**Background**

Mid-sized furniture and shopfitting plants cut full-size boards in short, mixed batches. Feeding a saw by hand takes two people and marks the boards. We want to offer these plants a rear-loading CNC panel saw with a lift table, which one person runs from the front.

**Goals**

- Cut length 3,800 mm, in books of boards up to 80 mm high.
- Boards up to 3,800 × 2,100 mm, in piles of up to 3,500 kg and 560 mm high, set down by fork truck.
- Strip widths within ±0.15 mm, with clean edges on both faces of melamine-faced board.
- At most 90 mm of board left as waste after the last cut.
- The saw is ready again 3 s after a full-length cut. The feed gets from the cut to the back of the pile in 5 s.
- One person can turn a cut book by hand.

**Constraints**

- Floor space 11.5 × 7.3 m, guards included; no pit. Mass up to 11 t.
- Working height 920 mm, to match the plants' trolleys.
- Supply: 400 V three-phase, 27 kW connected load, 63 A fuses, and air at 6 bar.
- Extraction: two 200 mm drops from the hall's main, each drawing about 2,200 m³/h.
- Two shifts a day in wood dust.
- Safety to EN ISO 19085-2.
- 60 machines a year, at a manufacturing cost of no more than €110,000 each.
- We have a general machine shop with welding, machining, sheet metal, woodworking and painting. Our largest mill takes 3 m. Outside suppliers offer castings, forgings, mouldings, extrusions, grinding, gears, pneumatics and controls.

## Design

## What the largest board asks for

A book of 3.8 × 2.1 × 0.08 m at 700 kg/m³ weighs about 450 kg. That is too much to lift, so it slides or rolls everywhere. A 560 mm pile must sink until its top is level with the 920 mm table, so the lift needs at least 560 mm of travel above a low deck.

## Who moves, and on what

| Question | Chosen | Rejected, and why |
|---|---|---|
| Blade or book? | The blade travels under a fixed table | Pushing the book past a fixed blade takes 2 × 3.8 = 7.6 m; the bay has 7.3 m |
| Raising 3,500 kg | Four self-locking screw jacks, linked by shafts | A hydraulic scissor adds an oil supply, and valves must hold the load |
| Guiding the saw over 5.8 m | Round bars bedded in poured epoxy | Milled seats: the bed is 5.9 m long and our mill takes 3 m, so each bed would go outside |
| Keeping the feed square | A pinion on each side, joined by a tube | A 30 mm bar right across would twist 0.56 mm at the pitch line, against 0.02 mm for the tube; with its stub shafts the far pinion lags an estimated 0.07 mm |

The twist is for half of the 1.2 kN rated force at the far pinion: 24 N·m over 3,590 mm. The tube is 88.9 × 5 mm.

## Getting 80 mm of cut from under a table

The raised spindle lies 95 mm below the table surface, with its slide 3 mm under the table plates. From there a 380 mm blade projects 95 mm. A 350 mm blade would project 80 mm, just level with the book.

A 180 mm conical scorer runs 350 mm ahead in the same plane. At 2 mm deep its groove is 4.6 mm wide against a 4.4 mm kerf, so the main teeth leave the lower coating alone.

Carriage travel is 4,600 mm. Parked, the raised scorer stands 31 mm short of the work.

## Holding the book to the last strip

Seven clamps hang on a program fence built from two welded tubes, 350 × 250 × 6 and 160 × 250 × 8 mm. The clamp throats stop 75 mm behind the cut. To get there, the 94 mm wide clamps enter 100 mm pockets in the pressure beam, and their fingers run in table grooves with 1 mm beneath them. Under an estimated 800 kg the fence sags about 0.3 mm (uniform load over 4.12 m).

Lifted 100 mm, the fingers pass 12 mm above an 80 mm book. Two pushers on the fence slide the book off the pile on to roller rails before the clamps take it.

The pressure beam opens 130 mm. Where its soles are short between pockets, ribs prop the flange.

## Forces on each axis

Moving masses are estimates. Cylinder forces are those at the supply's 6 bar; the air consumption has still to be worked out.

| Axis | Needed | Given |
|---|---|---|
| Saw carriage, 350 kg | 0.9 kN to return in 3 s | 6.4 N·m × 6 / 40.5 mm = 0.95 kN, or 0.9 kN after losses; 2.6 kN peak |
| Program fence, 800 kg | 1.0 kN to go back in 5 s | 1.2 kN rated, 3.5 kN peak, 8:1 gearbox |
| Lift, 3,500 kg + about 1,100 kg platform | 45 kN | Four 50 kN jacks; the 4 kW motor is rated for 50 kN in all |
| Pressure beam, 300 kg | 2.9 kN to rise | Two 80 mm cylinders, 5.4 kN |
| Clamp jaw | Grip by friction | 1,870 N × 165/368 = 0.84 kN at the pad |
| Main spindle | 4,500 rpm | 13.5 kW, 2,900 × 155/100 rpm, 28.7 N·m |

The pinions' 30 mm locking assemblies hold 500 N·m; the fence's peak puts 3.5 kN × 40.5 mm = 142 N·m on its shaft. Air cylinders raise the blades, the clamps and the beam, because these only run to an end or to the work. Servos there would cost more and place nothing better.

## Pieces, materials and processes at 60 a year

No piece repays a die or mould at this volume.

| Family | Material | Process and what it asks |
|---|---|---|
| Bed, columns, fence, lift | Mostly S235; S355 in the lift's beams and arms | Sawn tube and laser-cut plate, welded; shims and epoxy take up the distortion |
| Covers, dust channel, cabinet | DC01, mostly 2 mm | Laser and press brake; constant thickness, open bends |
| Carriage and slides | S235 plate, 20 mm | Laser, then bored, drilled and tapped |
| Arbors | 42CrMo4 | Turned; journals for 6206 bearings |
| Pulleys, blade flanges, pinions | C45 | Turned; pinions hobbed |
| Guide bars, plain shafts | Hardened shaft steel | Sawn, tapped where screwed |
| Table tops | Phenolic laminate | Routed; clamp grooves and nozzle holes |
| Curtain flaps | Polycarbonate | Routed; one slot each |

The carriage's and the fence's racks, track and lift rollers, profile rails, cylinders, jacks, gearboxes, motors, blades, 732 air-table ball valves and all controls are bought.

## Dust and people

A hood rises with the blade. Its spout slides in a chute that parts the rubber lips of a suction channel along the bed. At 20 m/s the channel takes 0.14 × 0.142 × 20 = 0.40 m³/s, and one drop draws 0.61 m³/s. The rest serves the far-end cover.

A curtain of 41 separate flaps comes down before the blades rise. A trip bar hangs 30 mm under the beam's soles. A light barrier guards the loading side. Without current the beam valve lifts the beam; when the air is dumped, the blades sink.

In front, three air tables are to float the book, so that one person can turn it; this is untested.

## Cables that travel

The carriage's energy chain lies in the bed at a bend radius of 125 mm, nine times its thickest cable. The fence's chain lies on the far guide beam. Like clamp cylinders share a valve, with main hoses in a slotted duct that end at the furthest clamp, and a branch to each of the others.

## Building it and reaching it later

1. Weld and level the bed; bed the bars against a jig; fit the rack and dust channel.
2. Build the carriage on a bench and run it in from the near end.
3. Fit the table tops, pressure beam and curtain.
4. Erect the rear table, lift and guide beams, then run the fence in.
5. Add the air tables, cabinet, console, ducts and guards; wire and align.

Blades are changed through a hatch at the far end. With the end cover off, slackened belts come out through windows in the carriage plate.

## Check against the brief

| Target | Verdict |
|---|---|
| 3,800 mm cut, 80 mm book | Met: blade projects 95 mm and runs clear at both ends |
| 3,800 × 2,100 mm boards | Met: pushers reach 309 mm behind the largest |
| 3,500 kg, 560 mm pile, no pit | Met: 620 mm lift from a deck at 300 mm, and the motor's 50 kN would carry the pile with a platform of up to 1,590 kg. Setting down by fork truck is open: the trays take forks 50 mm thick, but the truck has to stop at the lift's shaft guard, about 0.5 m behind the largest pile, so the forks' length and strength and the truck's rating at that reach have to be worked out |
| ±0.15 mm, clean edges | To be tested |
| 90 mm waste | Met: 75 mm to the blade's centre |
| Saw ready in 3 s | To be tested: the run back takes 2.5 s at peak force, but sinking the main blade takes 0.55 s and must partly overlap it |
| Feed back in 5 s | Met by calculation: 4.1 s at peak force; to be timed |
| Book turned by hand | To be tested |
| 11.5 × 7.3 m | Open until the fence's stop is timed: about 11.4 × 6.6 m as laid out, with our three guard panels; the site closes the rest of the fence. Should the stop take over 0.58 s, the light barrier would have to stand further out, and only 0.06 m is left for it |
| 11 t | Met by estimate, about 9 t; to be weighed |
| 920 mm height | Met: saw table and air tables both lie at 920 mm |
| 27 kW, 63 A | 63 A met: rated motor currents total 53 A. 27 kW to be measured: rated outputs add up to 26.4 kW (25.9 kW of motors and 0.5 kW at 24 V), and all at once the motors would need 98% efficiency to stay within it at the input. So the PLC holds the lift still while the blades are up, when the fence rests anyway; the other 19.9 kW of motors then need 75% (19.9 / 0.75 + 0.5 = 27 kW). With the blades down the main motor only idles. The time lost is to be measured too |
| Extraction | Flow to be tested. The pressure beam's 172 mm bore takes its drop's 0.61 m³/s at 26 m/s; a 92 mm bore would need about 90 m/s |
| Two shifts in dust | To be tested |
| EN ISO 19085-2 | Missed at the curtain, whose flaps a hand can lift to the running blade; the rest is to be assessed |
| €110,000 | Not costed: bought pieces and shop hours have still to be added up; epoxy-bedded bars, laser-cut weldments and air cylinders serve it |

Weak spots, of which the first has to be proved and the second put right before release, and the rest are still open:

- The light barrier's safety distance has to be proved on each site. Two beams need 0.85 m, plus 1.6 m per second of stopping time; posts only 0.68 m behind the fence's furthest reach would fall short even of the first. They stand 1.78 m behind it, which allows 0.58 s. Without torque the fence would coast, so its servo first brakes it, which takes 0.34 s from 1.5 m/s at peak force, and the safety relay cuts the torque after 0.5 s; the whole stop has to be timed.
- A curtain flap presses only with its own weight. A hand can lift it to the running blade, so the settled flaps have to be held down before the blades rise. How to grip 41 flaps that stand at different heights, how hard, and how to sense that they are held has still to be worked out; the model has no hold-down yet.
- A strip 150 mm wide against the right-angle fence is held by one clamp. How far it can swivel there has to be worked out against the ±0.15 mm.
- The clamp fingers' 1 mm of clearance relies on clean grooves. Nothing in the model clears them, so a brush or an air jet has to be added.

design.py (build123d, millimetres) builds the pieces and their assembly, and ends with product, the parts list, where each made piece names the folder of its shop programs. Its other words: bodies: what moves as one, the first standing still; joins: how the copies of a body hold; joints: a tree, each at 0 in the pose drawn; loops: pins that close a linkage; couples: gears, screws, belts and cables; followers: pushed along until they touch; cables: drawn only; order: each copy with the way it comes from, and how far; show: about six seconds of the product at work; stands: false if it is held, hung or bolted down; mounted: what a wall, door or bench holds; along: threaded on before the wire is fixed; bends: pressed aside as the other moves; carries: the load of its use; yearly: how many are made in a year; spec: the ratings, loads, sizes and flows of such a product; drives: what moves each axis; tools: tool points with their payload. Part 1 of 8:

FILE: design.py
"""Rear-loading CNC beam saw with a lift table, 3,800 mm of cut.

x runs from the cut line toward the operator, y along the cut toward the right-angle fence, z up.
Each piece is drawn about the datum of its unit: bed, carriage, clamp, air table, post, jack or guard.
A pair of numbers is a span, from and to.
"""

import math
from typing import NamedTuple

from build123d import *


X, Y, Z = Vector(1, 0, 0), Vector(0, 1, 0), Vector(0, 0, 1)
HERE = Location()
CUT = Mode.SUBTRACT
COARSE = {4: 0.7, 5: 0.8, 6: 1, 8: 1.25, 10: 1.5, 12: 1.75, 16: 2, 20: 2.5}  # ISO 261 pitches
CLEARANCE = {4: 4.5, 5: 5.5, 6: 6.6, 8: 9, 10: 11, 12: 13.5, 16: 17.5, 20: 22}  # ISO 273 medium
EDGE_BREAK = 0.5  # ground at 45 degrees on the outlines of the large cut pieces that hands meet; other cut edges are deburred by hand, and neither is drawn
CAP, BUTTON, SUNK, GRUB = "ISO4762", "ISO7380", "ISO10642", "ISO4026"
SHEET = 2  # covers
SHIM = 2  # nominal; each is chosen on assembly to take up a weldment's tolerance
ANCHOR_HOLE = 22  # for M16 floor anchors

# Bed and columns
TABLE_Z = 920
CUT_LENGTH = 3800  # the right-angle fence stands here
MID_Y = 1805  # columns, guide beams and lift are symmetric about this plane
HOUSING_Z = 1800
COLUMN_X, COLUMN_Y = (-590, 490), (-370, -220)
COLUMN_POST = 100
COLUMN_HEAD_Z, HEAD_CLEAT = (1785, HOUSING_Z), 30
COLUMN_PLUG_Z = (1770, COLUMN_HEAD_Z[0])
COLUMN_WEB_Y = (COLUMN_Y[0], COLUMN_Y[0] + 12)
FOOT = 20
BED_Y = (-950, 4940)
BED_X = (-460, 300)
BED_WALL_X = -310  # the wall that carries the carriage
BED_BEAM_Z = (593, 893)
LOWER_BEAM_Z = (320, 470)
BED_TROUGH_X, BED_TROUGH_Y, BED_TROUGH_WALL = (-458, -298), (COLUMN_Y[0], 4680), 4
BED_CHAIN, BED_CHAIN_RADIUS = 34, 125  # nine diameters of the thickest cable
TOW_ARM_Z = FOOT + BED_TROUGH_WALL + 2 * BED_CHAIN_RADIUS
END_FRAME_Y = (BED_Y[0] - 12, BED_Y[0])
BUFFER_BAR_Y, BUFFER_Z, BUFFER, STRIKER = (END_FRAME_Y[0] - 30, END_FRAME_Y[0]), 435, 100, 12
TABLE_Y = (-355, 3965)
TOP_Z = (908, TABLE_Z)
TOP_LENGTH = 2160
SLOT = 10  # the saw slot: the scorer's width and its trim
GROOVE, GROOVE_DEPTH = 16, 9  # for the clamps' fingers
SKIRT_Y, SKIRT_Z = (-215, 1803), (30, 640)
SKIRT_HOLE = 7  # ISO 273 coarse for M6
CHANNEL_X, CHANNEL_Y, CHANNEL_Z = (-54, 90), (-940, 890), (FOOT, 164)  # the first of three lengths
CHANNEL_FLANGE, LIP, LIP_TOP = 25, 3, 198
CHANNEL_END_Y = 2 * MID_Y - CHANNEL_Y[0]
DUST_PORT, DUST_PORT_AT, HOOD_PORT_AT = 140, (18, 92), (30, 700)
END_COVER_X, END_COVER_Y, END_COVER_TOP = (-540, 440), (3980, 5020), 1060

# Round guides, racks and pinions
BAR = 30
ROLLER, ROLLER_ROOT, ROLLER_REACH = 100, 86, 38
ROLLER_RISE = (BAR + ROLLER_ROOT) / 2
MODULE, PINION_TEETH, PINION_WIDTH, PINION_BORE, BACKLASH = 3, 27, 28, 55, 0.2
PITCH_RADIUS = MODULE * PINION_TEETH / 2
TOOTH_PITCH = math.pi * MODULE
RACK = 30
SHAFT, COLLAR, COLLAR_SCREW_AT, GRUB_Z = 30, 14, (21, 8), 35.5
SHRINK_DISC, SHRINK_WIDTH = 72, 20

# Profile rails of size 25
RAIL_LENGTH, RAIL_HEIGHT, RAIL_SEAT = 460, 40, 13
RAIL_HOLES = [60 * k - 210 for k in range(8)]
BLOCK_HOLES = 35

# Saw carriage, about the main blade, with the blades down
PARK_Y, CARRIAGE_TRAVEL = -400, 4600
CARRIAGE_X, CARRIAGE_Y, CARRIAGE_Z = (-230, -210), (-460, 650), (225, 888)
CARRIAGE_BAR_X = CARRIAGE_X[0] - ROLLER_REACH
UPPER_BAR_Z, LOWER_BAR_Z, LEDGE, BEDDING = 770, 330, 20, 5
GUIDE_Y = (-900, 4900)
CARRIAGE_ROLLERS = [(CARRIAGE_X[0], y, UPPER_BAR_Z + ROLLER_RISE) for y in (-380, 570)]
ECCENTRIC_ROLLERS = [(CARRIAGE_X[0], y, LOWER_BAR_Z - ROLLER_RISE) for y in (-288, 570)]
CARRIAGE_RACK_Z, CARRIAGE_RACK_TEETH, RACK_LEAD = 623, 510, 10
CARRIAGE_RACK_HOLES = [150 + 500 * k for k in range(10)]
CARRIAGE_DRIVE_Y, CARRIAGE_DRIVE_Z = -380, CARRIAGE_RACK_Z - PITCH_RADIUS
GEARBOX, GEARBOX_HOLES, GEARBOX_NECK = 130, 100, 70
SLIDE_X = (CARRIAGE_X[1] + RAIL_HEIGHT, CARRIAGE_X[1] + RAIL_HEIGHT + 20)
SLIDE_RAIL_Z = 655
BLADE, BLADE_BORE, BLADE_FLANGE, BLADE_PLATE, KERF = 380, 60, 127, 3.2, 4.4
PROJECTION, MAIN_LIFT = 95, 110
MAIN_Z = TABLE_Z + PROJECTION - BLADE / 2 - MAIN_LIFT
MAIN_CENTRES, MAIN_PULLEY = 380, 155
MAIN_RAILS_Y, MAIN_BLOCKS_Z = (-125, 125), (470, 730)
SCORER, SCORER_BORE, SCORER_FLANGE, SCORER_FLARE = 180, 45, 76, 1
SCORE_DEPTH, SCORER_LIFT, SCORER_TRIM, SCORER_Y = 2, 30, 2, 350
SCORER_Z = TABLE_Z + SCORE_DEPTH - SCORER / 2 - SCORER_LIFT
SCORER_CENTRES, SCORER_PULLEY, SCORER_RIBS = 300, 145, 4
SCORER_RAILS_Y, SCORER_BLOCKS_Z = (SCORER_Y - 100, SCORER_Y + 100), (640, 810)
ARBOR_PULLEY, PULLEY_X = 100, (-206, -174)
MOTOR_PLATE_X, BELT_TAKE_UP = (SLIDE_X[1], SLIDE_X[1] + 12), 8  # each way
MAIN_PLATE, SCORER_PLATE = (300, 200), (230, 160)
SLOT_WASHER = 2  # ISO 7089, under each head on the motor plates' slots
TENSION_LUG_Z, TENSION_SCREW, TENSION_REACH = (10, 25), 40, 8  # above the motor plate's edge
RIBS, RIB_PITCH, RIB_DEPTH, RIB_ROOT, RIB_ANGLE = 8, 3.56, 3.2, 0.8, 40  # ISO 9982, section PK
RIBS_X = [sum(PULLEY_X) / 2 + (k - (RIBS - 1) / 2) * RIB_PITCH for k in range(RIBS)]
ARBOR, ARBOR_COLLAR, ARBOR_END, ARBOR_KEY_X = 30, 38, -188, (-184, -156)
BEARING_OUTSIDE, BEARING_WIDTH, BEARINGS_X = 62, 16, (-150, -46)  # 6206
BEARING_SEAT, JOURNAL, BEARING_FLOAT = BEARING_OUTSIDE + 0.01, ARBOR + 0.01, 0.5  # H6 and k5
PULLEY_SEAT_X, PULLEY_WASHER = -189, 48
QUILL, QUILL_HEAD, HOUSING_SPIGOT, SHOULDER_BORE, TRIM_DROP = 76, 104, 70, 56, 95
CAP_X = (BEARINGS_X[1] + BEARING_WIDTH, BEARINGS_X[1] + BEARING_WIDTH + 8)
LIFT_ROD_X = -130
MAIN_CYLINDER_AT, SCORER_CYLINDER_AT = (LIFT_ROD_X, -215, 520), (LIFT_ROD_X, SCORER_Y, 335)
SHELF, MAIN_LUG, SCORER_LUG, SCORER_THREAD = 12, 25, 16, 36
ALIGNER_AT, GUIDED_STROKE = (CARRIAGE_X[1], 590, 714), 110
ALIGNER_BLADE, ALIGNER_WIDTH, ALIGNER_FORKS_Z, GUIDE_PLATE, GUIDE_PLAY = 6, 80, (530, 872), 12, 0.6
BLADE_COVER_X, BLADE_COVER_Y, CARRIAGE_LEAD_Y = 60, (-280, 495), 189
CHUTE_X, CHUTE_Y, CHUTE_Z, PROW = (BLADE_COVER_X - SHEET - 80, BLADE_COVER_X - SHEET), (148, 248), (150, 462), (50, 3)
CHIP_HOOD_X, SPOUT_Y, CHIP_HOOD_Z = (CHUTE_X[0] + 5, CHUTE_X[1] - 5), (CHUTE_Y[0] + 4, CHUTE_Y[1] - 4), (340, 776)
CHIP_HOOD_RIM = [(-200, CHIP_HOOD_Z[1]), (-200, 620), (-95, 515), (85, 515), (SPOUT_Y[0], 470), (SPOUT_Y[0], CHIP_HOOD_Z[0])]
CHIP_HOOD_POSTS = [(-95, 640), (120, 640), (120, 545)]
SERVO_LEAD_AT, VALVE_LEADS_AT = (-290, 400), (605, 330)

# Pressure beam, raised
BEAM_X, BEAM_Z, BEAM_STROKE = (-110, 110), (1055, 1380), 130
BEAM_WALL, BEAM_TOP, BEAM_FLANGE, SOLE = 6, 12, 55, 5
BEAM_END_Y = (COLUMN_WEB_Y[1] + RAIL_HEIGHT + SHIM, COLUMN_WEB_Y[1] + RAIL_HEIGHT + SHIM + 15)
BEAM_Y = (BEAM_END_Y[1], 2 * MID_Y - BEAM_END_Y[1])
BEAM_RAIL_X, BEAM_RAIL_Z, BEAM_BLOCKS_Z = 65, 1180, (1130, 1310)
TORSION_X, TORSION_Z = -25, 1270
BEAM_RACK_TEETH, BEAM_RACK_LEAD, BEAM_RACK_HOLES = 24, 5, (25, 113, 201)
BEAM_CYLINDER_X, BEAM_CYLINDER_Y, BEAM_PAD = 55, -278, 20
POCKET, POCKET_HEIGHT = 100, 150
SOLE_X, LONG_SOLE, SHORT_SOLE = 76, 355, 95
BEAM_RIB_PITCH, FRONT_RIB_Y = 64, CUT_LENGTH - 45
SLIDE_PIN, SLIDE_PLAY, FLAP_PIN_HOLE = 8, 0.5, 6.5  # the headed pins on which the trip bar and the flaps hang
TRIP_Y, TRIP_LEAD, TRIP_YIELD, TRIP_EDGE, TRIP_BAR = (-190, CUT_LENGTH - 4), 30, 35, (20, 45), 3
TRIP_Z, TRIP_PINS_Y, TRIP_PINS_Z = BEAM_Z[0] - SOLE - TRIP_LEAD, (300, 1800, 3300), (1130, 1155)
CURTAIN_X, CURTAIN_Z, CURTAIN_CYLINDER_Y, HANGER_X = (136, 141), 1350, -120, (132, 144)
FLAPS, FLAP_PITCH, FLAP, FLAP_RISE, FLAP_PINS_Z = 41, 101, 5, 100, (1153, 1203)
CURTAIN_Y = (TRIP_Y[1] - FLAPS * FLAP_PITCH, TRIP_Y[1])
SIDE_FENCE_Y, SIDE_FENCE_TOP = (CUT_LENGTH, CUT_LENGTH + 12), 1075
BEAM_PORT, BEAM_PORT_Y = 180, 3525  # between the beam's ribs

# Guide beams and posts
GUIDE_BEAM_X, GUIDE_BEAM_Z = (-7205, -605), (1200, 1470)
GUIDE_HALF = (GUIDE_BEAM_X[1] - GUIDE_BEAM_X[0]) / 2
GUIDE_FRONT_X = (GUIDE_BEAM_X[1] - GUIDE_HALF, GUIDE_BEAM_X[1])
FLANGE, GUIDE_WEB_Y = 12, (-300, -290)
BAR_SCREW_HOLE = 9.5  # for a row of M8 that is 3,000 long
POSTS_X, POST_Y = (-2790, -7000), -320
PLINTH, PLATE = 200, 15
TROUGH_X, TROUGH_Y, TROUGH_HEIGHT, CHAIN_FIXED_X = (-2258, -610), (3900, 4040), 90, -3900

# Program fence, fully forward
FENCE_TRAVEL = 5700
FENCE_X, FENCE_Z = (-960, -610), (1250, 1500)
TRUCK_Y = (-215, -195)
FENCE_Y = (TRUCK_Y[1], 2 * MID_Y - TRUCK_Y[1])
CARRIER_X, CARRIER_Z = (FENCE_X[1], -450), (1180, 1430)
FENCE_BAR_Y, FENCE_BAR_Z = TRUCK_Y[0] - ROLLER_REACH, GUIDE_BEAM_Z[0] + FLANGE + BAR / 2
FENCE_ROLLERS_X, COUNTER_ROLLER = (-710, -1250), 40
FENCE_RACK_Y, FENCE_RACK_TEETH = -238, 630
FENCE_RACK_Z = GUIDE_BEAM_Z[1] - FLANGE - SHIM - RACK + MODULE
FENCE_DRIVE_X, FENCE_DRIVE_Z = -1060, FENCE_RACK_Z - PITCH_RADIUS
CROSS_TUBE, CROSS_TUBE_WALL, CROSS_TUBE_Y, HUB_FLANGE = 88.9, 5, (80, 3670), 30
ABSORBER, ABSORBER_REACH, ABSORBER_OFFSET, ABSORBER_LUG, ABSORBER_Z, OVERRUN = 36, 120, 30, 20, 1385, 3
HAND_HOLE = 80
CHAIN_POST_X, CHAIN_POST_Y, CHAIN_POST_TOP = (-948, -788), (3700, 3800), 1790
LEADS_X, LEAD_HOLE, CHAIN_END_Z = (-896, -868, -840), 22, 1730  # motor, signals and air
DUCT_X, DUCT_Y = (-570, -510), (100, 3700)
DUCT_SLOT = 16  # the length of the fixing slots in its floor

# Clamps and pushers, each about its own middle in y
CLAMPS_Y = [CUT_LENGTH - offset for offset in (75, 275, 475, 1075, 1550, 2375, 3200)]
CLAMP_BOX_X, CLAMP_BOX_Y, CLAMP_BOX_Z, CLAMP_LID = (-438, -298), (-50, 50), (1192, 1458), 12
CLAMP_LIFT_X, CLAMP_LIFT = -368, 100
CLAMP_RODS, CLAMP_ROD, CLAMP_BUSH = [(-406, 20), (-330, -20)], 20, 25
BRIDGE_Z, CHEEK_Y = (1050, 1070), (35, 47)
JAW_PIVOT_X, JAW_Z, JAW_PIN, JAW = -410, 1000, 16, 15
JAW_CYLINDER_X, JAW_CYLINDER_Z, JAW_STROKE = -245, 1270, 44
PAD_X, PAD_Y, PAD_Z = (-62, -22), (-30, 30), (972, 976)
LIFT_NOSE, JAW_NOSE = 24, 36  # the cylinders' nose threads
PUSHERS_Y, PUSHER_Z = (1235, 2435), 1200
THROAT_X, FINGER_X = -75, -355  # the faces that push the work
FINGER, FINGER_WIDTH, FINGER_GUIDES_Z, PHOTOCELL_X = 15, 100, (1100, 1365), -334
PUSHER_FRONT_X, PUSHER_HALF, PUSHER_TOP = -310, 72, 1490

# Rear table
ROLLER_RAIL_X, ROLLER_RAIL_Z, RAIL_WALL, RAIL_LIP = (-3600, -595), (810, 908), 4, 36
NARROW_RAIL, WIDE_RAIL, FIELD_RAIL = 120, 240, 406
NARROW_RAILS_Y, WIDE_RAILS_Y, FIELD_Y, FIELD_WEBS = (400, 890, 2940), (1510, 2335), 3625, (-67, 67)
WHEEL, WHEEL_WIDTH, WHEEL_REACH, WHEEL_STUD, WHEEL_PITCH, WHEELS_A_ROW = 60, 36, 31, 12, 200, 15
END_BAR_X, STOP_WALL = (ROLLER_RAIL_X[0] - 40, ROLLER_RAIL_X[0]), 6
FRONT_ALIGNER_X, FRONT_ALIGNERS_Y, FRONT_ALIGNER_Z = -3570, (1180, 2555, 3225), 660
CROSS_MEMBERS_X, CROSS_Y = (-3200, -800), (170, 3870)
TABLE_LEGS_Y = (270, 1150, 2200, 3130)

# Lift table, raised
LIFT_RANGE, LIFT_SWITCH_PAST, LIFT_STOP_PAST = (-600, 20), 2, 8  # the brake stops it 3.5 after a switch
JACKS_X, JACK_Y = (-3330, -5920), 4270
LIFT_X = sum(JACKS_X) / 2
LIFT_COLUMN_TOP, SILL_X, SILL_WIDTH = 1720, (-6320, -3190), 336
WORM_OFFSET, WORM_Z, JACK_LEAD, JACK_RATIO = 63, FOOT + 70, 9, 6
LIFT_DRIVE_X, LIFT_MOTOR_Y = -6200, 200
JACK_HALF, BEVEL_HALF, LIFT_GEAR_HALF, BEVEL_STUB = 75, 65, 85, 130  # the gear housings along their shafts
PLATFORM_Z, PLATFORM_HALF, PLATFORM_BEAM_X = (630, 810), 885, (755, 935)
LIFT_ARM_Z, LIFT_ARM_WIDTH, NUT_PLATE = (PLATFORM_Z[1], PLATFORM_Z[1] + 80), 160, 25
PLATFORM_Y = (2 * MID_Y - JACK_Y - 35, JACK_Y + 35)
LIFT_COLUMN_X, LIFT_COLUMN_HALF, LIFT_COLUMN_WALL, LIFT_SHOE, SHOE_WASHER = (-74, 106), 120, 6, 15, 2
SHAFT_GUARD, SHAFT_GUARD_TOP, LONG_GUARD, SHORT_GUARD = 100, 125, 1185, 715
FORK_WAY = (312, 75)  # for forks 50 thick
LIFT_ROLLER, LIFT_ROLLER_TOP, LIFT_AXLE, ROLLER_CHEEK = 89, 900, 20, 8
LIFT_AXLE_Z, LIFT_AXLE_HALF = LIFT_ROLLER_TOP - LIFT_ROLLER / 2, PLATFORM_HALF - ROLLER_CHEEK / 2
LIFT_ROLLERS_Y = (-160, 190, 540, 895, 1260, 1835, 2005, 2600, 2950, 3325, 3765)
FORK_TRAYS_Y, PLATFORM_TIES_Y = (1560, 2310), (20, 720, 1080, 2780, 3540)
PANEL, PANEL_AT = (1100, 2440, 18), (-4200, 1910, LIFT_ROLLER_TOP)

# Air tables, each about the middle of its root
AIR_LENGTH, AIR_WIDTH, AIR_PITCH, AIR_Z = 2160, 800, 1300, (830, TABLE_Z)
AIR_TABLES_Y = [CUT_LENGTH - SHIM - AIR_WIDTH / 2 - AIR_PITCH * k for k in (2, 1, 0)]
AIR_SIDE, AIR_FLOOR = 8, 3
AIR_INSIDE = (AIR_SIDE - AIR_WIDTH / 2, AIR_WIDTH / 2 - AIR_SIDE)
AIR_BOX_X, AIR_LEDGE, AIR_RIBS_Y = (10, 2085), 30, (-125, 125)
AIR_LEG_X, AIR_LEG = 1655, 180
AIR_PORTS, AIR_PORT = [(y, 855) for y in (-200, 0, 200)], 25  # from the front beam, which is the plenum
NOZZLE, NOZZLE_COLLAR, NOZZLE_SEAT = 18.1, 20.5, 2.2
NOZZLES = [(105 + 70 * i, 50 * j) for j in range(-7, 8) for i in range(28) if (i + j) % 2 or abs(j) == 7 or i == 27]
NOSE_X, NOSE_ROLLER, NOSE_AXLE, NOSE_ROLLERS, NOSE_TOOTH, NOSE_BAR = 2134, 50, 12, 8, 25, 20
NOSE_PITCH = (2 * AIR_INSIDE[1] + NOSE_TOOTH) / NOSE_ROLLERS
BLOWER_AT, BLOWER_HOSE, BLOWER_PORT_Z = (560, 3230, 0), 50, 720

# Cabinet, hood, console, extraction and guards
CABINET_Y, CABINET_BACK_X, CABINET_SEAM_X = (-1020, COLUMN_Y[0]), -568, -210
CABINET_Z = (0, HOUSING_Z - SHEET)
HATCH, HATCH_LAP, CLINCH_HOLE, SWITCH_BOSS = (580, 650), 30, 6.4, 6
PLUG_HOLE = 16.5
DOOR_Z, GLAND_PLATE_Z, FAN_AT = (403, HOUSING_Z - 2), (10, 400), (COLUMN_X[0], sum(CABINET_Y) / 2, 1060)
DOOR_Y, SWITCHGEAR_Z, CABLE_WAY_X, CABLE_WAY = (CABINET_Y[0] + 12, CABINET_Y[1] - 12), (960, 1770), (-540, -490), 560
GEAR_PLATE_X, GEAR_FLOOR_Z = CABINET_SEAM_X - 10, 930
DIN_RAILS_Z, DIN_RAIL_Y, SERVO_DRIVES_Y, SERVO_DRIVE_Z = (1080, 1240, 1400), -695, (-900, -780), 1620
GLAND_AT, AIR_INLET_AT, ISOLATOR_ALONG = (COLUMN_X[0], -800, 300), (COLUMN_X[0], -480, 300), -200
HOOD_X, HOOD_Z, HOOD_WALL = (350, 450), (1280, 1790), 4
WINDOW_Y, WINDOW_Z = (2240, 3410), (1420, 1700)
CONSOLE_X, CONSOLE_Y, CONSOLE_Z = (600, 1420), (3830, 4050), (1085, 1790)
CONSOLE_ROUND, NICHE_X, NICHE_Z = 60, (1145, 1402), (1135, 1655)
DIVIDER_X, ROOF_PLATE = NICHE_X[0] - 6, 8
MONITOR_AT, MONITOR = (868, CONSOLE_Y[0], 1447), (430, 360)
STOP_AT = (866, CONSOLE_Y[0], 1215)
GREEN_BUTTONS = [(774, CONSOLE_Y[0], 1215), (1066, CONSOLE_Y[0], 1160)]
BLACK_BUTTONS = [(967, CONSOLE_Y[0], 1215), (774, CONSOLE_Y[0], 1160), (967, CONSOLE_Y[0], 1160)]
DESK_X, DESK_Y, DESK_Z = (720, 1418), (3400, CONSOLE_Y[0]), (1085, 1125)
ARM_X, ARM_Y, ARM_Z = (-380, 930), (3890, 4010), (HOUSING_Z, 1920)
BEAM_DUCT_AT, BED_DUCT_AT = (0, BEAM_PORT_Y, 1980), (570, 5200, 1860)
DUCT, DUCT_CONE, DUCT_LENGTH, BRANCH_PITCH = 200, 300, 1000, 160
SPIRAL_Z = BEAM_DUCT_AT[2] + DUCT_CONE
GUARD_PITCH, GUARD_POST, GUARD_TUBE, GUARD_Z, MESH_PITCH, MESH_WIRE = 1860, 80, 30, (150, 1660), 40, 4
GUARDS = [Pos(-1190, -440) * Rot(0, 0, 202), Pos(-1440, 4310) * Rot(0, 0, 161), Pos(-8880, 4180) * Rot(0, 0, 18)]
BARRIER_X, BARRIER_Y = -8800, 3800  # 1,780 behind the fence's furthest reach: 850 for two beams, and 0.58 s of stopping at 1.6 m/s


class Motor(NamedTuple):
    """An IEC B14 motor."""
    flange: float
    bolts: float
    thread: int
    spigot: float
    shaft: float
    shaft_length: float
    key: float
    body: float
    length: float
    box: float


class AirCylinder(NamedTuple):
    """An ISO 15552 cylinder."""
    bore: float
    square: float
    length: float
    holes: float
    thread: int
    collar: float
    rod: float
    shoulder: float
    rod_thread: int
    rod_pitch: float


MAIN_MOTOR = Motor(200, 165, 10, 130, 38, 60, 10, 250, 420, 180)  # frame 132, short shaft
SCORER_MOTOR = Motor(140, 115, 8, 95, 24, 50, 8, 174, 283, 134)  # frame 90L
BORE_80 = AirCylinder(80, 94, 128, 72, 10, 45, 25, 46, 20, 1.5)
BORE_40 = AirCylinder(40, 54, 105, 38, 6, 35, 16, 30, 12, 1.25)
MAIN_LUG_Z, SCORER_LUG_Z = MAIN_CYLINDER_AT[2] + BORE_80.shoulder, SCORER_CYLINDER_AT[2] + BORE_40.shoulder + (SCORER_THREAD - SCORER_LUG) / 2
BEAM_CYLINDER_Z = COLUMN_HEAD_Z[0] - BORE_80.length - BEAM_STROKE
COUPLING = BEAM_CYLINDER_Z - BORE_80.shoulder - BEAM_Z[1] - BEAM_PAD
GUIDED_DEPTH, GUIDED_WIDTH, GUIDED_YOKE, YOKE_LUG = 54, 120, 16, 68
GUIDED_RODS = [(GUIDED_DEPTH / 2, y) for y in (-43, 43)]
GUIDED_HOLES = [(y, z) for y in (-26, 26) for z in (-25, -135)]
YOKE_HOLES = [(GUIDED_DEPTH / 2, y) for y in (-20, 20)]
UNIT_HOLES, UNIT_FLANGE = (-58.5, 58.5), 14  # UCFL206
VALVE_HOLES = (-70, 70)


# Places

def middle(span):
    return (span[0] + span[1]) / 2


def about(centre, size):
    return centre - size / 2, centre + size / 2


def square(pitch, other=None):
    return [(u * pitch / 2, v * (other or pitch) / 2) for u in (-1, 1) for v in (-1, 1)]


def aim(at, way, x_way=None):
    """A place whose z points along way."""
    return Location(Plane(origin=at, z_dir=way, x_dir=x_way or (Y if abs(way.X) > 0.5 else X)))


def both_ends(ys):
    """The near place and the far one, for a piece that is symmetric across the span ys."""
    return [HERE, Pos(0, 2 * (MID_Y - middle(ys)), 0)]


def facing(*places):
    """These places, then those that face them across the machine."""
    flip = lambda v: Vector(v.X, -v.Y, v.Z)
    return [*places, *(aim(flip(p.origin) + Y * 2 * MID_Y, flip(p.z_dir), flip(p.x_dir)) for p in map(Plane, places))]


def on(body, *places):
    """Copies that move with that body."""
    return [(body, place) for place in places]


def each(body, units, *places):
    """Copies in each of several units, every unit with a body of its own."""
    return [(body.format(k + 1), unit * place) for k, unit in enumerate(units) for place in places or [HERE]]


HALF_TURN = Rot(0, 0, 180)
CARRIAGE = Pos(0, PARK_Y, 0)
MAIN_AXIS, SCORER_AXIS = aim((0, 0, MAIN_Z), X, Z), aim((0, SCORER_Y, SCORER_Z), X, Z)
MAIN_MOTOR_AXIS, SCORER_MOTOR_AXIS = MAIN_AXIS * Pos(-MAIN_CENTRES, 0, 0), SCORER_AXIS * Pos(-SCORER_CENTRES, 0, 0)
CARRIAGE_RACK = aim((BED_WALL_X + RACK / 2, PARK_Y + CARRIAGE_DRIVE_Y - RACK_LEAD * TOOTH_PITCH, CARRIAGE_RACK_Z), -Z, Y)
CARRIAGE_BARS = [HERE, Pos(2 * CARRIAGE_BAR_X, 0, UPPER_BAR_Z + LOWER_BAR_Z) * Rot(0, 180, 0)]
FENCE_RACK = aim((FENCE_DRIVE_X + RACK_LEAD * TOOTH_PITCH, FENCE_RACK_Y, FENCE_RACK_Z), -Z, -X)
BEAM_RACK = aim((TORSION_X - PITCH_RADIUS, COLUMN_WEB_Y[1] + RACK / 2, TORSION_Z + BEAM_RACK_LEAD * TOOTH_PITCH), X, -Z)
RACK_BACK_X, RACK_HOLE_DROP = TORSION_X - PITCH_RADIUS + MODULE - RACK, 16
FENCE_RACK_SCREWS_X = [GUIDE_BEAM_X[1] - half - 450 - 600 * k for half in (0, GUIDE_HALF) for k in range(5)]
GUIDE_HALVES = [HERE, Pos(-GUIDE_HALF, 0, 0)]
TROUGHS = [Pos(-GUIDE_HALF / 2 * k, 0, 0) for k in range(4)]
POSTS = [Pos(x, POST_Y, 0) for x in POSTS_X] + [Pos(x, 2 * MID_Y - POST_Y, 0) * HALF_TURN for x in POSTS_X]
TABLE_LEGS = [Pos(CROSS_MEMBERS_X[0] - 59, y, 0) * Rot(0, 0, 90) for y in TABLE_LEGS_Y] + [Pos(CROSS_MEMBERS_X[1] - 59, y, 0) * Rot(0, 0, 90) for y in TABLE_LEGS_Y[::3]]
CLAMPS = [Pos(0, y, 0) for y in CLAMPS_Y]
PUSHERS = [Pos(0, y, 0) for y in PUSHERS_Y]
ROLLER_RAILS = [(y, NARROW_RAIL) for y in NARROW_RAILS_Y] + [(y, WIDE_RAIL) for y in WIDE_RAILS_Y] + [(FIELD_Y, FIELD_RAIL)]
LIPS_Y = [y + side * (width / 2 + RAIL_LIP - 12) for y, width in ROLLER_RAILS for side in (-1, 1)]
LIFT_ENDS = [HERE, Pos(2 * LIFT_X, 2 * MID_Y, 0) * HALF_TURN]
JACKS = [end * Pos(x, JACK_Y, 0) for end in LIFT_ENDS for x in JACKS_X]
LIFT_COLUMNS = [jack * turn for jack, turn in zip(JACKS, [HERE, HALF_TURN] * 2)]
BEVEL_BOXES = [Pos(LIFT_DRIVE_X, JACK_Y + WORM_OFFSET, 0), Pos(LIFT_DRIVE_X, 2 * MID_Y - JACK_Y - WORM_OFFSET, 0) * HALF_TURN]
LIFT_MOTOR = Pos(LIFT_DRIVE_X, LIFT_MOTOR_Y, 0)
LONG_GUARDS = [end * Pos(x, JACK_Y + WORM_OFFSET + 28, 0) for end in LIFT_ENDS for x in about(LIFT_X, LONG_GUARD + 1)] + [Pos(LIFT_DRIVE_X, y, 0) * Rot(0, 0, 90) for y in about(3060, LONG_GUARD + 1)]
SHORT_GUARDS = [Pos(LIFT_DRIVE_X, y, 0) * Rot(0, 0, 90) for y in (-290, *about(1048, SHORT_GUARD + 1))]
LIFT_SWITCH_SEATS = [aim((-20, 94, LIFT_ARM_Z[1] + z), -Y) for z in (LIFT_RANGE[0] - LIFT_SWITCH_PAST, NUT_PLATE + LIFT_RANGE[1] + LIFT_SWITCH_PAST)]  # they sense the nut plate
LIFT_SWITCHES = [LIFT_COLUMNS[-1] * seat for seat in LIFT_SWITCH_SEATS]
AIR_TABLES = [Pos(BED_X[1], y, 0) for y in AIR_TABLES_Y]
TOP_HALVES = [HERE, Pos(0, TOP_LENGTH, 0)]
GUARD_POSTS = [guard * end for guard in GUARDS for end in (HERE, Pos(GUARD_PITCH, 0, 0) * HALF_TURN)]
BARRIERS = [Pos(BARRIER_X, BARRIER_Y, 0), Pos(BARRIER_X, 2 * MID_Y - BARRIER_Y, 0) * HALF_TURN]
STOP_BOXES = [aim((COLUMN_X[1] - COLUMN_POST + 20, COLUMN_Y[1], 1180), Y), *(post * aim((0, 40, 880), Y) for post in BARRIERS)]
DOOR_HINGES = [Pos(COLUMN_X[0] - 6, DOOR_Y[0] - 5, z) for z in about(middle(DOOR_Z), 1000)]
DOOR_LOCKS = [aim((COLUMN_X[0], CABINET_Y[1] - 75, z), -X) for z in about(middle(DOOR_Z), 900)]
DOOR_HANDLE = aim((COLUMN_X[0], DIN_RAIL_Y + ISOLATOR_ALONG, DIN_RAILS_Z[2]), -X)
CABINET_PLUGS = [Pos(-235, -990, HOUSING_Z), aim((-430, CABINET_Y[0], 710), -Y)]
HATCHES = [aim((130, CABINET_Y[0], 575), -Y), Pos(-10, 4345, END_COVER_TOP)]  # the blades are changed through the second
HATCH_SWITCHES = [hatch * Pos(45, (HATCH[1] - HATCH_LAP) / 2, 0) for hatch in HATCHES]
EARTH_POINTS = [aim((GEAR_PLATE_X, -975, 990), -X, Z), aim((COLUMN_X[0] + 12, -984, 1010), Y, Z), aim((-440, COLUMN_Y[0], 1000), -Y, Z)]  # gear plate, door, column
EARTH_BODIES = ["frame", "door", "frame"]
DIN_RAILS = [aim((GEAR_PLATE_X, DIN_RAIL_Y, z), -X, Y) for z in DIN_RAILS_Z]
SERVO_DRIVES = [aim((GEAR_PLATE_X, y, SERVO_DRIVE_Z), -X, Y) for y in SERVO_DRIVES_Y]
SLIDE_RAILS = [aim((CARRIAGE_X[1], y, SLIDE_RAIL_Z), X, Z) for y in MAIN_RAILS_Y + SCORER_RAILS_Y]
BEAM_RAIL = aim((BEAM_RAIL_X, COLUMN_WEB_Y[1], BEAM_RAIL_Z), Y, Z)
BEAM_BEARINGS = facing(aim((TORSION_X, BEAM_END_Y[1], TORSION_Z), Y, Z))
FENCE_BEARINGS = [aim((FENCE_DRIVE_X, FENCE_Y[1], FENCE_DRIVE_Z), -Y, X)]
JACK_BEARINGS = [column * aim((0, 0, LIFT_COLUMN_TOP), Z, Y) for column in LIFT_COLUMNS]
LIFT_BEARING = aim((LIFT_DRIVE_X, MID_Y, WORM_Z), -Y, X)
CARRIAGE_VALVES = aim((CARRIAGE_X[1], 590, 440), X, Z)
FENCE_VALVES = aim((middle(CARRIER_X), -50, CARRIER_Z[1]), Z, Y)
CURTAIN_VALVES, BEAM_VALVE, AIR_SERVICE = (aim((265, COLUMN_WEB_Y[1], z), Y, -X) for z in (1500, 1380, 1150))  # in the near column's open side
WEB_LEADS = {"inlet": (368, 1150), "service": (368, 1250), "beam": (368, 1380), "valves": (368, 1500), "strip": (165, 1440), "stop": (368, 1080), "carriage": (170, 1110), "fence": (170, 1150), "table": (170, 1190)}
CURTAIN_ENDS = [Pos(0, y, 0) for y in (CURTAIN_CYLINDER_Y, 2 * MID_Y - CURTAIN_CYLINDER_Y)]
CURTAIN_CYLINDERS = [end * aim((HANGER_X[1], 0, CURTAIN_Z), -Z) for end in CURTAIN_ENDS]
FLAPS_Y = [CURTAIN_Y[0] + FLAP_PITCH * (k + 0.5) for k in range(FLAPS)]
JUNCTION_BOX = aim((-310, 2 * MID_Y - COLUMN_WEB_Y[1], 1715), -Y, X)
JUNCTION_LEADS = [(JUNCTION_BOX.position.X + x, 1600) for x in (0, 40)]
CARRIAGE_STOPS = [aim((middle(CARRIAGE_X), BUFFER_BAR_Y[1], BUFFER_Z), Y, Z), aim((middle(CARRIAGE_X), sum(BED_Y) - BUFFER_BAR_Y[1], BUFFER_Z), -Y, Z)]
CARRIAGE_END_ZONE, FENCE_END_ZONE = 220, 260  # the switches are covered this far before each end, and a drive that isn't slowing there is braked
SWITCH_Z, SWITCH_LUG_X = 518, (-342, -330)  # the carriage plate passes the switches with 4 mm to spare
CARRIAGE_SWITCHES = [aim((CARRIAGE_X[0] - 4, PARK_Y + y, SWITCH_Z), X, Z) for y in (CARRIAGE_Y[0] + CARRIAGE_END_ZONE, CARRIAGE_Y[1] + CARRIAGE_TRAVEL - CARRIAGE_END_ZONE)]
SWITCH_LUG_Z = [x - CARRIAGE_SWITCHES[0].position.X for x in SWITCH_LUG_X]
TENSIONERS = [Pos(SLIDE_X[1] + TENSION_REACH, axis.position.Y + aside, axis.position.Z + size[1] / 2) for axis, size, aside in ((MAIN_MOTOR_AXIS, MAIN_PLATE, 72), (SCORER_MOTOR_AXIS, SCORER_PLATE, -66))]
SAW_SLIDES = ["main slide", "scorer slide"]
FENCE_SWITCH = aim((-1160, GUIDE_WEB_Y[1] + 16, 1300), -Y)
STOP_WALL_X, STOP_WALL_Y = END_BAR_X[0] - 6, (300, CROSS_Y[1])
PHOTOCELLS = [pusher * aim((PHOTOCELL_X, 0, FINGER_GUIDES_Z[0]), -Z) for pusher in PUSHERS]
FRONT_ALIGNERS = [Pos(STOP_WALL_X + STOP_WALL, y, FRONT_ALIGNER_Z) for y in FRONT_ALIGNERS_Y]
TABLE_VALVES = aim((STOP_WALL_X + STOP_WALL, 1900, 450), X)
FENCE_BUFFERS = facing(*(aim((x, TRUCK_Y[0] - ABSORBER_OFFSET, ABSORBER_Z), way) for x, way in ((GUIDE_BEAM_X[1] - OVERRUN - ABSORBER_REACH, X), (-1205, -X))))
END_STOP, END_STOP_HOLES = (120, 70, 70), square(90, 40)
END_STOP_AT = (FENCE_BUFFERS[1].position.X - ABSORBER_REACH - FENCE_TRAVEL - OVERRUN - END_STOP[0] / 2, GUIDE_WEB_Y[1], ABSORBER_Z)
END_STOPS = facing(aim(END_STOP_AT, Y))


def wheel_row(wall_y, side):
    """The wheels that stand out from a wall toward that side; the two sides are staggered."""
    first = ROLLER_RAIL_X[0] + 52 + (side < 0) * WHEEL_PITCH / 2
    return [aim((first + WHEEL_PITCH * k, wall_y, TABLE_Z - WHEEL / 2), Y * side) for k in range(WHEELS_A_ROW)]


def rail_wheels(y, width):
    return [wheel for side in (1, -1) for wheel in wheel_row(y - side * (width / 2 - RAIL_WALL), side)]


def web_wheels(y):
    return [wheel for side in (1, -1) for wheel in wheel_row(y + side * RAIL_WALL / 2, side)]


FIELD_WHEELS = [wheel for y in FIELD_WEBS for wheel in web_wheels(FIELD_Y + y)]
RAIL_WHEELS = [wheel for rail in ROLLER_RAILS for wheel in rail_wheels(*rail)] + FIELD_WHEELS
CARRIAGE_GEARBOX = CARRIAGE * aim((CARRIAGE_X[1], CARRIAGE_DRIVE_Y, CARRIAGE_DRIVE_Z), -X, -Z)
FENCE_GEARBOX = aim((FENCE_DRIVE_X, TRUCK_Y[1], FENCE_DRIVE_Z), -Y, -Z)
JACK_WORMS = [jack * aim((0, WORM_OFFSET, WORM_Z), X) for jack in JACKS]
BEVEL_OUTPUTS = [box * aim((0, 0, WORM_Z), X) for box in BEVEL_BOXES]
BEVEL_INPUTS = [box * aim((0, 0, WORM_Z), -Y) for box in BEVEL_BOXES]
SHAFT_COUPLINGS = [at * Pos(0, 0, BEVEL_STUB + 2) for at in BEVEL_INPUTS]
LIFT_OUTPUT = LIFT_MOTOR * aim((0, 0, WORM_Z), -Y)


# Screwed joints. Each stands once, and gives the holes of both pieces and the screws' places.
# On all that moves, screws, studs and rod ends are set with thread locker.

class Fixing(NamedTuple):
    kind: str
    d: int
    length: int
    seats: list  # under each head, about the unit's datum
    places: list  # of all copies, in the machine
    names: list


SCREW_WORDS = {CAP: "Cap screw", BUTTON: "Button screw", SUNK: "Countersunk screw", GRUB: "Set screw"}
SCREW_PIECES, SCREW_PLACES = {}, {}


def fixing(kind, d, length, up, points, units=(HERE,), body="frame", both=False):
    """Screws whose heads look along up, in each of these units; both: at both ends of the machine."""
    seats = [aim(at, up) for at in points]
    places = [unit * seat for unit in units for seat in seats]
    bodies = [body[k] if isinstance(body, list) else body.format(k + 1) for k in range(len(units)) for _ in seats]
    if both:
        places, bodies = facing(*places), bodies * 2
    name = f"{SCREW_WORDS[kind]} M{d}x{length}"
    SCREW_PIECES[name] = {"bought": f"{kind} M{d}x{length}"}
    first = len(SCREW_PLACES.setdefault(name, [])) + 1
    SCREW_PLACES[name] += zip(bodies, places)
    return Fixing(kind, d, length, seats, places, [f"{name}-{first + k}" for k in range(len(places))])


def on_carriage(kind, d, length, up, points, body="carriage"):
    return fixing(kind, d, length, up, points, [CARRIAGE], body)


def collar_screws(zs, units, body):
    """Across the slit of a clamping collar."""
    return fixing(CAP, 6, 20, Y, [(*COLLAR_SCREW_AT, z) for z in zs], units, body)


BAR_SCREWS_Y = [GUIDE_Y[0] + 150 + 500 * k for k in range(12)]
UPPER_BAR_SCREWS = fixing(CAP, 8, 35, -Z, [(CARRIAGE_BAR_X, y, UPPER_BAR_Z - BAR / 2 - BEDDING - LEDGE) for y in BAR_SCREWS_Y])
LOWER_BAR_SCREWS = fixing(CAP, 8, 35, Z, [(CARRIAGE_BAR_X, y, LOWER_BAR_Z + BAR / 2 + BEDDING + LEDGE) for y in BAR_SCREWS_Y])
CARRIAGE_RACK_SCREWS = fixing(CAP, 8, 40, Y, [(x, RACK / 2, -RACK_HOLE_DROP) for x in CARRIAGE_RACK_HOLES], [CARRIAGE_RACK])
NEAR_BUFFER_SCREWS = fixing(CAP, 12, 40, -Y, [(x, BUFFER_BAR_Y[0], z) for x in (-350, 318) for z in (BUFFER_Z - 40, BUFFER_Z + 5)])
FAR_BUFFER_SCREWS = fixing(CAP, 12, 40, Y, [(seat.position.X, sum(BED_Y) - BUFFER_BAR_Y[0], seat.position.Z) for seat in NEAR_BUFFER_SCREWS.seats])
COLUMN_LEVELLERS = fixing(CAP, 16, 40, Z, [(-474, middle(COLUMN_Y), 40), *((345, y, 40) for y in about(middle(COLUMN_Y), 84))], both=True)  # the feet are grouted once level
CHANNEL_SCREWS = fixing(BUTTON, 8, 16, Z, [(x, middle(COLUMN_Y), FOOT + SHEET) for x in about(middle(CHANNEL_X), 100)], both=True)
FRONT_TOP_SCREWS = fixing(SUNK, 6, 20, Z, [(x, TABLE_Y[0] + 90 + 660 * k, TABLE_Z) for x in (35, 170) for k in range(4)], TOP_HALVES)
REAR_TOP_SCREWS = fixing(SUNK, 6, 20, Z, [(x, TABLE_Y[0] + y, TABLE_Z) for x in (-35, -280) for y in (90, 750, 1410, 2130)], TOP_HALVES)
SKIRT_SCREWS_Y = [middle(SKIRT_Y) + 950 * k for k in (-1, 0, 1)]
FRONT_SKIRT_SCREWS = fixing(BUTTON, 6, 12, X, [(BED_X[1] + SHEET, y, z) for y in SKIRT_SCREWS_Y for z in (60, 625)], both_ends(SKIRT_Y))
REAR_SKIRT_SCREWS = fixing(BUTTON, 6, 12, -X, [(BED_X[0] - SHEET, y, z) for y in SKIRT_SCREWS_Y for z in (355, 625)], both_ends(SKIRT_Y))
HEAD_SCREWS = fixing(SUNK, 10, 30, Z, [(COLUMN_X[0] + COLUMN_POST / 2, y, HOUSING_Z) for y in about(middle(COLUMN_Y), 70)], [HERE, Pos(COLUMN_X[1] - COLUMN_X[0] - COLUMN_POST, 0, 0)], both=True)
CLEAT_SCREWS = fixing(CAP, 10, 30, -Y, [(BEAM_CYLINDER_X + x, COLUMN_Y[0], COLUMN_HEAD_Z[0] - HEAD_CLEAT / 2) for x in (-100, 0, 100)], both=True)
HEAD_CLEAT_SCREWS = fixing(SUNK, 10, 35, Z, [(BEAM_CYLINDER_X + x, COLUMN_WEB_Y[1] + HEAD_CLEAT / 2, HOUSING_Z) for x in (-130, -70, 70, 130)], both=True)
END_COVER_SCREWS = fixing(BUTTON, 6, 12, Y, [(x, END_COVER_Y[0] + 4, z) for x in (END_COVER_X[0] - 18, END_COVER_X[1] + 18) for z in (150, 800)])

SLIDE_RAIL_SCREWS = on_carriage(CAP, 6, 25, X, [(rail * Pos(x, 0, RAIL_SEAT)).position for rail in SLIDE_RAILS for x in RAIL_HOLES])
MAIN_BLOCK_SCREWS = on_carriage(CAP, 6, 30, X, [(SLIDE_X[1], y + u, z + v) for y in MAIN_RAILS_Y for z in MAIN_BLOCKS_Z for u, v in square(BLOCK_HOLES)], "main slide")
SCORER_BLOCK_SCREWS = on_carriage(CAP, 6, 30, X, [(SLIDE_X[1], y + u, z + v) for y in SCORER_RAILS_Y for z in SCORER_BLOCKS_Z for u, v in square(BLOCK_HOLES)], "scorer slide")
MAIN_MOTOR_SCREWS = on_carriage(SUNK, 10, 30, -X, [(MOTOR_PLATE_X[0], u, MAIN_Z - MAIN_CENTRES + v) for u, v in square(MAIN_MOTOR.bolts / math.sqrt(2))], "main slide")
SCORER_MOTOR_SCREWS = on_carriage(SUNK, 8, 25, -X, [(MOTOR_PLATE_X[0], SCORER_Y + u, SCORER_Z - SCORER_CENTRES + v) for u, v in square(SCORER_MOTOR.bolts / math.sqrt(2))], "scorer slide")
MAIN_PLATE_SCREWS, SCORER_PLATE_SCREWS = (on_carriage(CAP, 10, 30, X, [axis.position + (MOTOR_PLATE_X[1] + SLOT_WASHER, u, v) for u, v in square(width - 40, height - 50)], body)
                                          for axis, (width, height), body in zip((MAIN_MOTOR_AXIS, SCORER_MOTOR_AXIS), (MAIN_PLATE, SCORER_PLATE), SAW_SLIDES))
TENSION_LUG_SCREWS = [on_carriage(CAP, 6, 30, X, [at.position + (20 - TENSION_REACH, y, middle(TENSION_LUG_Z)) for y in (-16, 16)], body) for at, body in zip(TENSIONERS, SAW_SLIDES)]
TENSION_SCREWS = [on_carriage(GRUB, 8, TENSION_SCREW, Z, [at.position + Z * TENSION_SCREW], body) for at, body in zip(TENSIONERS, SAW_SLIDES)]
MAIN_CAP_SCREWS = fixing(BUTTON, 6, 16, Z, [(u, v, CAP_X[1]) for u, v in square(54)], [CARRIAGE * MAIN_AXIS], "main slide")
SCORER_CAP_SCREWS = fixing(BUTTON, 6, 16, Z, [(u, v, CAP_X[1]) for u, v in square(63)], [CARRIAGE * SCORER_AXIS], "scorer quill")
CHIP_POST_SCREWS = on_carriage(SUNK, 8, 35, -X, [(SLIDE_X[0], *at) for at in CHIP_HOOD_POSTS], "main slide")
CHIP_HOOD_SCREWS = on_carriage(BUTTON, 8, 16, X, [(CHIP_HOOD_X[0] + SHEET, *at) for at in CHIP_HOOD_POSTS], "main slide")
HOUSING_HOLES, HOLDER_HOLES = square(78), square(73)
MAIN_HOUSING_SCREWS = on_carriage(SUNK, 8, 35, -X, [(SLIDE_X[0], u, MAIN_Z + v) for u, v in HOUSING_HOLES], "main slide")
HOLDER_SCREWS = on_carriage(SUNK, 6, 30, -X, [(SLIDE_X[0], SCORER_Y + u, SCORER_Z + v) for u, v in HOLDER_HOLES], "scorer slide")
TRIM_SCREWS = on_carriage(CAP, 6, 16, X, [(SLIDE_X[1] + 6, SCORER_Y + u, SCORER_Z - TRIM_DROP) for u in (-32, 32)], "scorer slide")
TRIM_ARM_SCREW = on_carriage(CAP, 6, 16, X, [(CAP_X[1], SCORER_Y, SCORER_Z - TRIM_DROP)], "scorer quill")
MAIN_BLADE_SCREW = on_carriage(CAP, 12, 35, X, [(16, 0, MAIN_Z)], "main arbor")
SCORER_BLADE_SCREW = on_carriage(CAP, 12, 35, X, [(16, SCORER_Y, SCORER_Z)], "scorer arbor")
MAIN_PULLEY_SCREW = on_carriage(CAP, 10, 20, -X, [(PULLEY_SEAT_X - 4, 0, MAIN_Z)], "main arbor")
SCORER_PULLEY_SCREW = on_carriage(CAP, 10, 20, -X, [(PULLEY_SEAT_X - 4, SCORER_Y, SCORER_Z)], "scorer arbor")
MAIN_ROTOR_SCREW = on_carriage(CAP, 10, 30, -X, [(PULLEY_X[0] - 4, 0, MAIN_Z - MAIN_CENTRES)], "main rotor")
SCORER_ROTOR_SCREW = on_carriage(CAP, 10, 40, -X, [(PULLEY_X[0] - 4, SCORER_Y, SCORER_Z - SCORER_CENTRES)], "scorer rotor")
MAIN_CYLINDER_SCREWS = on_carriage(CAP, 10, 25, Z, [Vector(MAIN_CYLINDER_AT) + (u, v, SHELF) for u, v in square(BORE_80.holes)])
SCORER_CYLINDER_SCREWS = on_carriage(CAP, 6, 25, Z, [Vector(SCORER_CYLINDER_AT) + (u, v, SHELF) for u, v in square(BORE_40.holes)])
MAIN_LUG_SCREWS = on_carriage(CAP, 10, 55, X, [(SLIDE_X[1] + 40, y, MAIN_LUG_Z + MAIN_LUG / 2) for y in (-140, -50)], "main slide")
SCORER_LUG_SCREWS = on_carriage(CAP, 6, 50, X, [(SLIDE_X[1] + 40, y, SCORER_LUG_Z + SCORER_LUG / 2) for y in about(SCORER_Y, 70)], "scorer slide")

CARRIAGE_DRIVE_SCREWS = on_carriage(SUNK, 10, 35, -X, [(CARRIAGE_X[0], CARRIAGE_DRIVE_Y + u, CARRIAGE_DRIVE_Z + v) for u, v in square(GEARBOX_HOLES)])
ALIGNER_CYLINDER_SCREWS = on_carriage(CAP, 6, 65, X, [Vector(ALIGNER_AT) + (GUIDED_DEPTH, y, z) for y, z in GUIDED_HOLES])
ALIGNER_SCREWS = on_carriage(CAP, 8, 16, Z, [Vector(ALIGNER_AT) + (x, y, GUIDED_YOKE + 6) for x, y in YOKE_HOLES], "side aligner")
BLADE_COVER_SCREWS = on_carriage(BUTTON, 6, 12, X, [(CARRIAGE_X[1] + SHEET, y, z) for y in (BLADE_COVER_Y[0] - 17, BLADE_COVER_Y[1] + 17) for z in (680, 850)])
CHUTE_SCREWS = on_carriage(BUTTON, 6, 12, X, [(BLADE_COVER_X, y, z) for y, z in zip(about(middle(CHUTE_Y), 60), (325, 295))])
TOW_ARM_SCREWS = on_carriage(CAP, 8, 20, -X, [(CARRIAGE_X[0] - 6, y, TOW_ARM_Z - 34) for y in about(CARRIAGE_LEAD_Y, 60)])
CARRIAGE_VALVE_SCREWS = on_carriage(CAP, 6, 16, X, [(CARRIAGE_VALVES * Pos(x, 0, 6)).position for x in VALVE_HOLES])

BEAM_RAIL_SCREWS = fixing(CAP, 6, 20, Z, [(x, 0, RAIL_SEAT) for x in RAIL_HOLES], [BEAM_RAIL], both=True)
BEAM_BLOCK_SCREWS = fixing(CAP, 6, 25, Y, [(BEAM_RAIL_X + u, BEAM_END_Y[1], z + v) for z in BEAM_BLOCKS_Z for u, v in square(BLOCK_HOLES)], body="pressure beam", both=True)
BEAM_RACK_SCREWS = fixing(CAP, 8, 30, -Y, [(BEAM_RACK.position.X - RACK_HOLE_DROP, COLUMN_Y[0], BEAM_RACK.position.Z - x) for x in BEAM_RACK_HOLES], both=True)
JACK_SCREWS = fixing(CAP, 8, 30, -X, [(RACK_BACK_X - 30, COLUMN_WEB_Y[1] + 22, BEAM_RACK.position.Z - x) for x in (45, 180)], both=True)
BEAM_CYLINDER_SCREWS = fixing(SUNK, 10, 30, Z, [(BEAM_CYLINDER_X + u, BEAM_CYLINDER_Y + v, HOUSING_Z) for u, v in square(BORE_80.holes)], both=True)
UNIT_SEATS = [(x, 0, UNIT_FLANGE) for x in UNIT_HOLES]
BEAM_BEARING_SCREWS = fixing(CAP, 12, 30, Z, UNIT_SEATS, BEAM_BEARINGS, "pressure beam")
VALVE_SEATS = [(x, 0, 6) for x in VALVE_HOLES]
BEAM_VALVE_SCREWS = fixing(CAP, 6, 16, Z, VALVE_SEATS, [CURTAIN_VALVES, BEAM_VALVE, AIR_SERVICE])
CURTAIN_CYLINDER_SCREWS = fixing(CAP, 6, 65, X, [(HANGER_X[1] + GUIDED_DEPTH, y, CURTAIN_Z - z) for y, z in GUIDED_HOLES], CURTAIN_ENDS)
CURTAIN_RAIL_SCREWS = fixing(CAP, 8, 16, -Z, [(HANGER_X[1] + x, y, CURTAIN_Z - GUIDED_YOKE - 5) for x, y in YOKE_HOLES], CURTAIN_ENDS, "curtain")
COLUMN_GUARD_SCREWS = fixing(BUTTON, 6, 12, -Y, [(CURTAIN_X[1] + 20, 2 * MID_Y - COLUMN_WEB_Y[1] - SHEET, z) for z in (980, 1280)])
JUNCTION_SCREWS = fixing(BUTTON, 6, 12, Z, [(x, -68, 3) for x in (-120, 120)], [JUNCTION_BOX])

PLINTH_SCREWS = fixing(CAP, 10, 35, Z, [(u, v, PLINTH + PLATE) for u, v in square(360, 200)], POSTS + TABLE_LEGS)
POST_LEVELLERS = fixing(CAP, 12, 25, Z, [(u, v, PLINTH + 25) for u, v in ((-135, -100), (135, -100), (0, 100))], POSTS + TABLE_LEGS)
POST_SCREWS = fixing(CAP, 12, 25, Z, [(x, -20, GUIDE_BEAM_Z[0] + FLANGE) for x in (-120, 120)], POSTS)
GUIDE_BEAM_SCREWS = fixing(CAP, 12, 35, -X, [(GUIDE_BEAM_X[1], middle(COLUMN_Y) + u, middle(GUIDE_BEAM_Z) + v) for u, v in square(80, 340)], both=True)
FENCE_BAR_SCREWS = fixing(CAP, 8, 25, -Z, [(GUIDE_BEAM_X[1] - 150 - 600 * k, FENCE_BAR_Y, GUIDE_BEAM_Z[0]) for k in range(6)], GUIDE_HALVES, both=True)
FENCE_RACK_SCREWS = fixing(SUNK, 8, 25, Z, [(x, FENCE_RACK_Y, GUIDE_BEAM_Z[1]) for x in FENCE_RACK_SCREWS_X], both=True)
END_STOP_SCREWS = fixing(CAP, 10, 25, -Z, [(x, y, GUIDE_WEB_Y[0] - GUIDE_WEB_Y[1]) for x, y in END_STOP_HOLES], END_STOPS)
TROUGH_SCREWS = fixing(BUTTON, 6, 12, Z, [(x, TROUGH_Y[0] + 45, GUIDE_BEAM_Z[1] + SHEET) for x in about(middle(TROUGH_X), 1200)], TROUGHS)

FENCE_DRIVE_SCREWS = fixing(SUNK, 10, 35, -Y, [(FENCE_DRIVE_X + u, TRUCK_Y[0], FENCE_DRIVE_Z + v) for u, v in square(GEARBOX_HOLES)], body="fence")
FENCE_BEARING_SCREWS = fixing(CAP, 12, 30, Z, UNIT_SEATS, FENCE_BEARINGS, "fence")
FENCE_VALVE_SCREWS = fixing(CAP, 6, 16, Z, VALVE_SEATS, [FENCE_VALVES], "fence")
TAPE_HEAD_AT, TAPE_LEAD_Z = (-1160, 2 * MID_Y - TRUCK_Y[0], 1310), 1262
TAPE_HEAD_SCREWS = fixing(CAP, 6, 30, -Y, [(TAPE_HEAD_AT[0], FENCE_Y[1], z) for z in about(TAPE_HEAD_AT[2], 24)], body="fence")
DUCT_SCREWS = fixing(BUTTON, 6, 12, Z, [(middle(DUCT_X), DUCT_Y[0] + 150 + 1100 * k, CARRIER_Z[1] + 2) for k in range(4)], body="fence")
CLAMP_SCREWS = fixing(CAP, 8, 20, X, [(CLAMP_BOX_X[0], u, middle(CARRIER_Z) + v) for u, v in square(134, 170)], CLAMPS, "fence")
CLAMP_ROD_SCREWS = fixing(SUNK, 8, 35, -Z, [(x, y, BRIDGE_Z[0]) for x, y in CLAMP_RODS], CLAMPS, "clamp {}")
PIVOT_SCREWS = [fixing(BUTTON, 8, 20, Y * side, [(JAW_PIVOT_X, side * CHEEK_Y[1], JAW_Z)], CLAMPS, "clamp {}") for side in (1, -1)]
PUSHER_CYLINDER_SCREWS = fixing(CAP, 6, 65, X, [(CARRIER_X[1] + GUIDED_DEPTH, y, PUSHER_Z - z) for y, z in GUIDED_HOLES], PUSHERS, "fence")
FINGER_SCREWS = fixing(CAP, 8, 20, -Z, [(CARRIER_X[1] + x, y, PUSHER_Z - GUIDED_YOKE - 10) for x, y in YOKE_HOLES], PUSHERS, "pusher {}")
PUSHER_HOUSING_SCREWS = fixing(BUTTON, 6, 12, X, [(CARRIER_X[1] + 3, u, middle(CARRIER_Z) + v) for u, v in square(182, 170)], PUSHERS, "fence")

ROLLER_RAIL_SCREWS = fixing(CAP, 8, 16, Z, [(x - 45, y, ROLLER_RAIL_Z[0] + RAIL_WALL) for x in CROSS_MEMBERS_X for y in LIPS_Y])
STOP_WALL_SCREWS = fixing(BUTTON, 6, 12, Z, [(ROLLER_RAIL_X[0] + 25, y, ROLLER_RAIL_Z[0] + RAIL_WALL) for y in LIPS_Y])
FRONT_CYLINDER_SCREWS = fixing(CAP, 6, 60, X, [(GUIDED_DEPTH, y, z) for y, z in GUIDED_HOLES], FRONT_ALIGNERS)
FRONT_ALIGNER_SCREWS = fixing(CAP, 8, 20, Z, [(x, y, GUIDED_YOKE + 10) for x, y in YOKE_HOLES], FRONT_ALIGNERS, "front aligner {}")
TABLE_VALVE_SCREWS = fixing(CAP, 6, 16, Z, VALVE_SEATS, [TABLE_VALVES])

JACK_FOOT_SCREWS = fixing(CAP, 12, 35, Z, [(x, y, FOOT + 20) for x in (-80, 80) for y in (-65, 10)], JACKS)
BEVEL_SCREWS = fixing(CAP, 12, 35, Z, [(u, v, FOOT + 20) for u, v in square(160, 110)], BEVEL_BOXES)
LIFT_MOTOR_SCREWS = fixing(CAP, 12, 35, Z, [(u, v, FOOT + 20) for u, v in square(140, 220)], [LIFT_MOTOR])
NUT_HOLES = square(80)
NUT_SCREWS = fixing(CAP, 10, 40, Z, [(u, v, LIFT_ARM_Z[1] + NUT_PLATE) for u, v in NUT_HOLES], JACKS, "lift table")
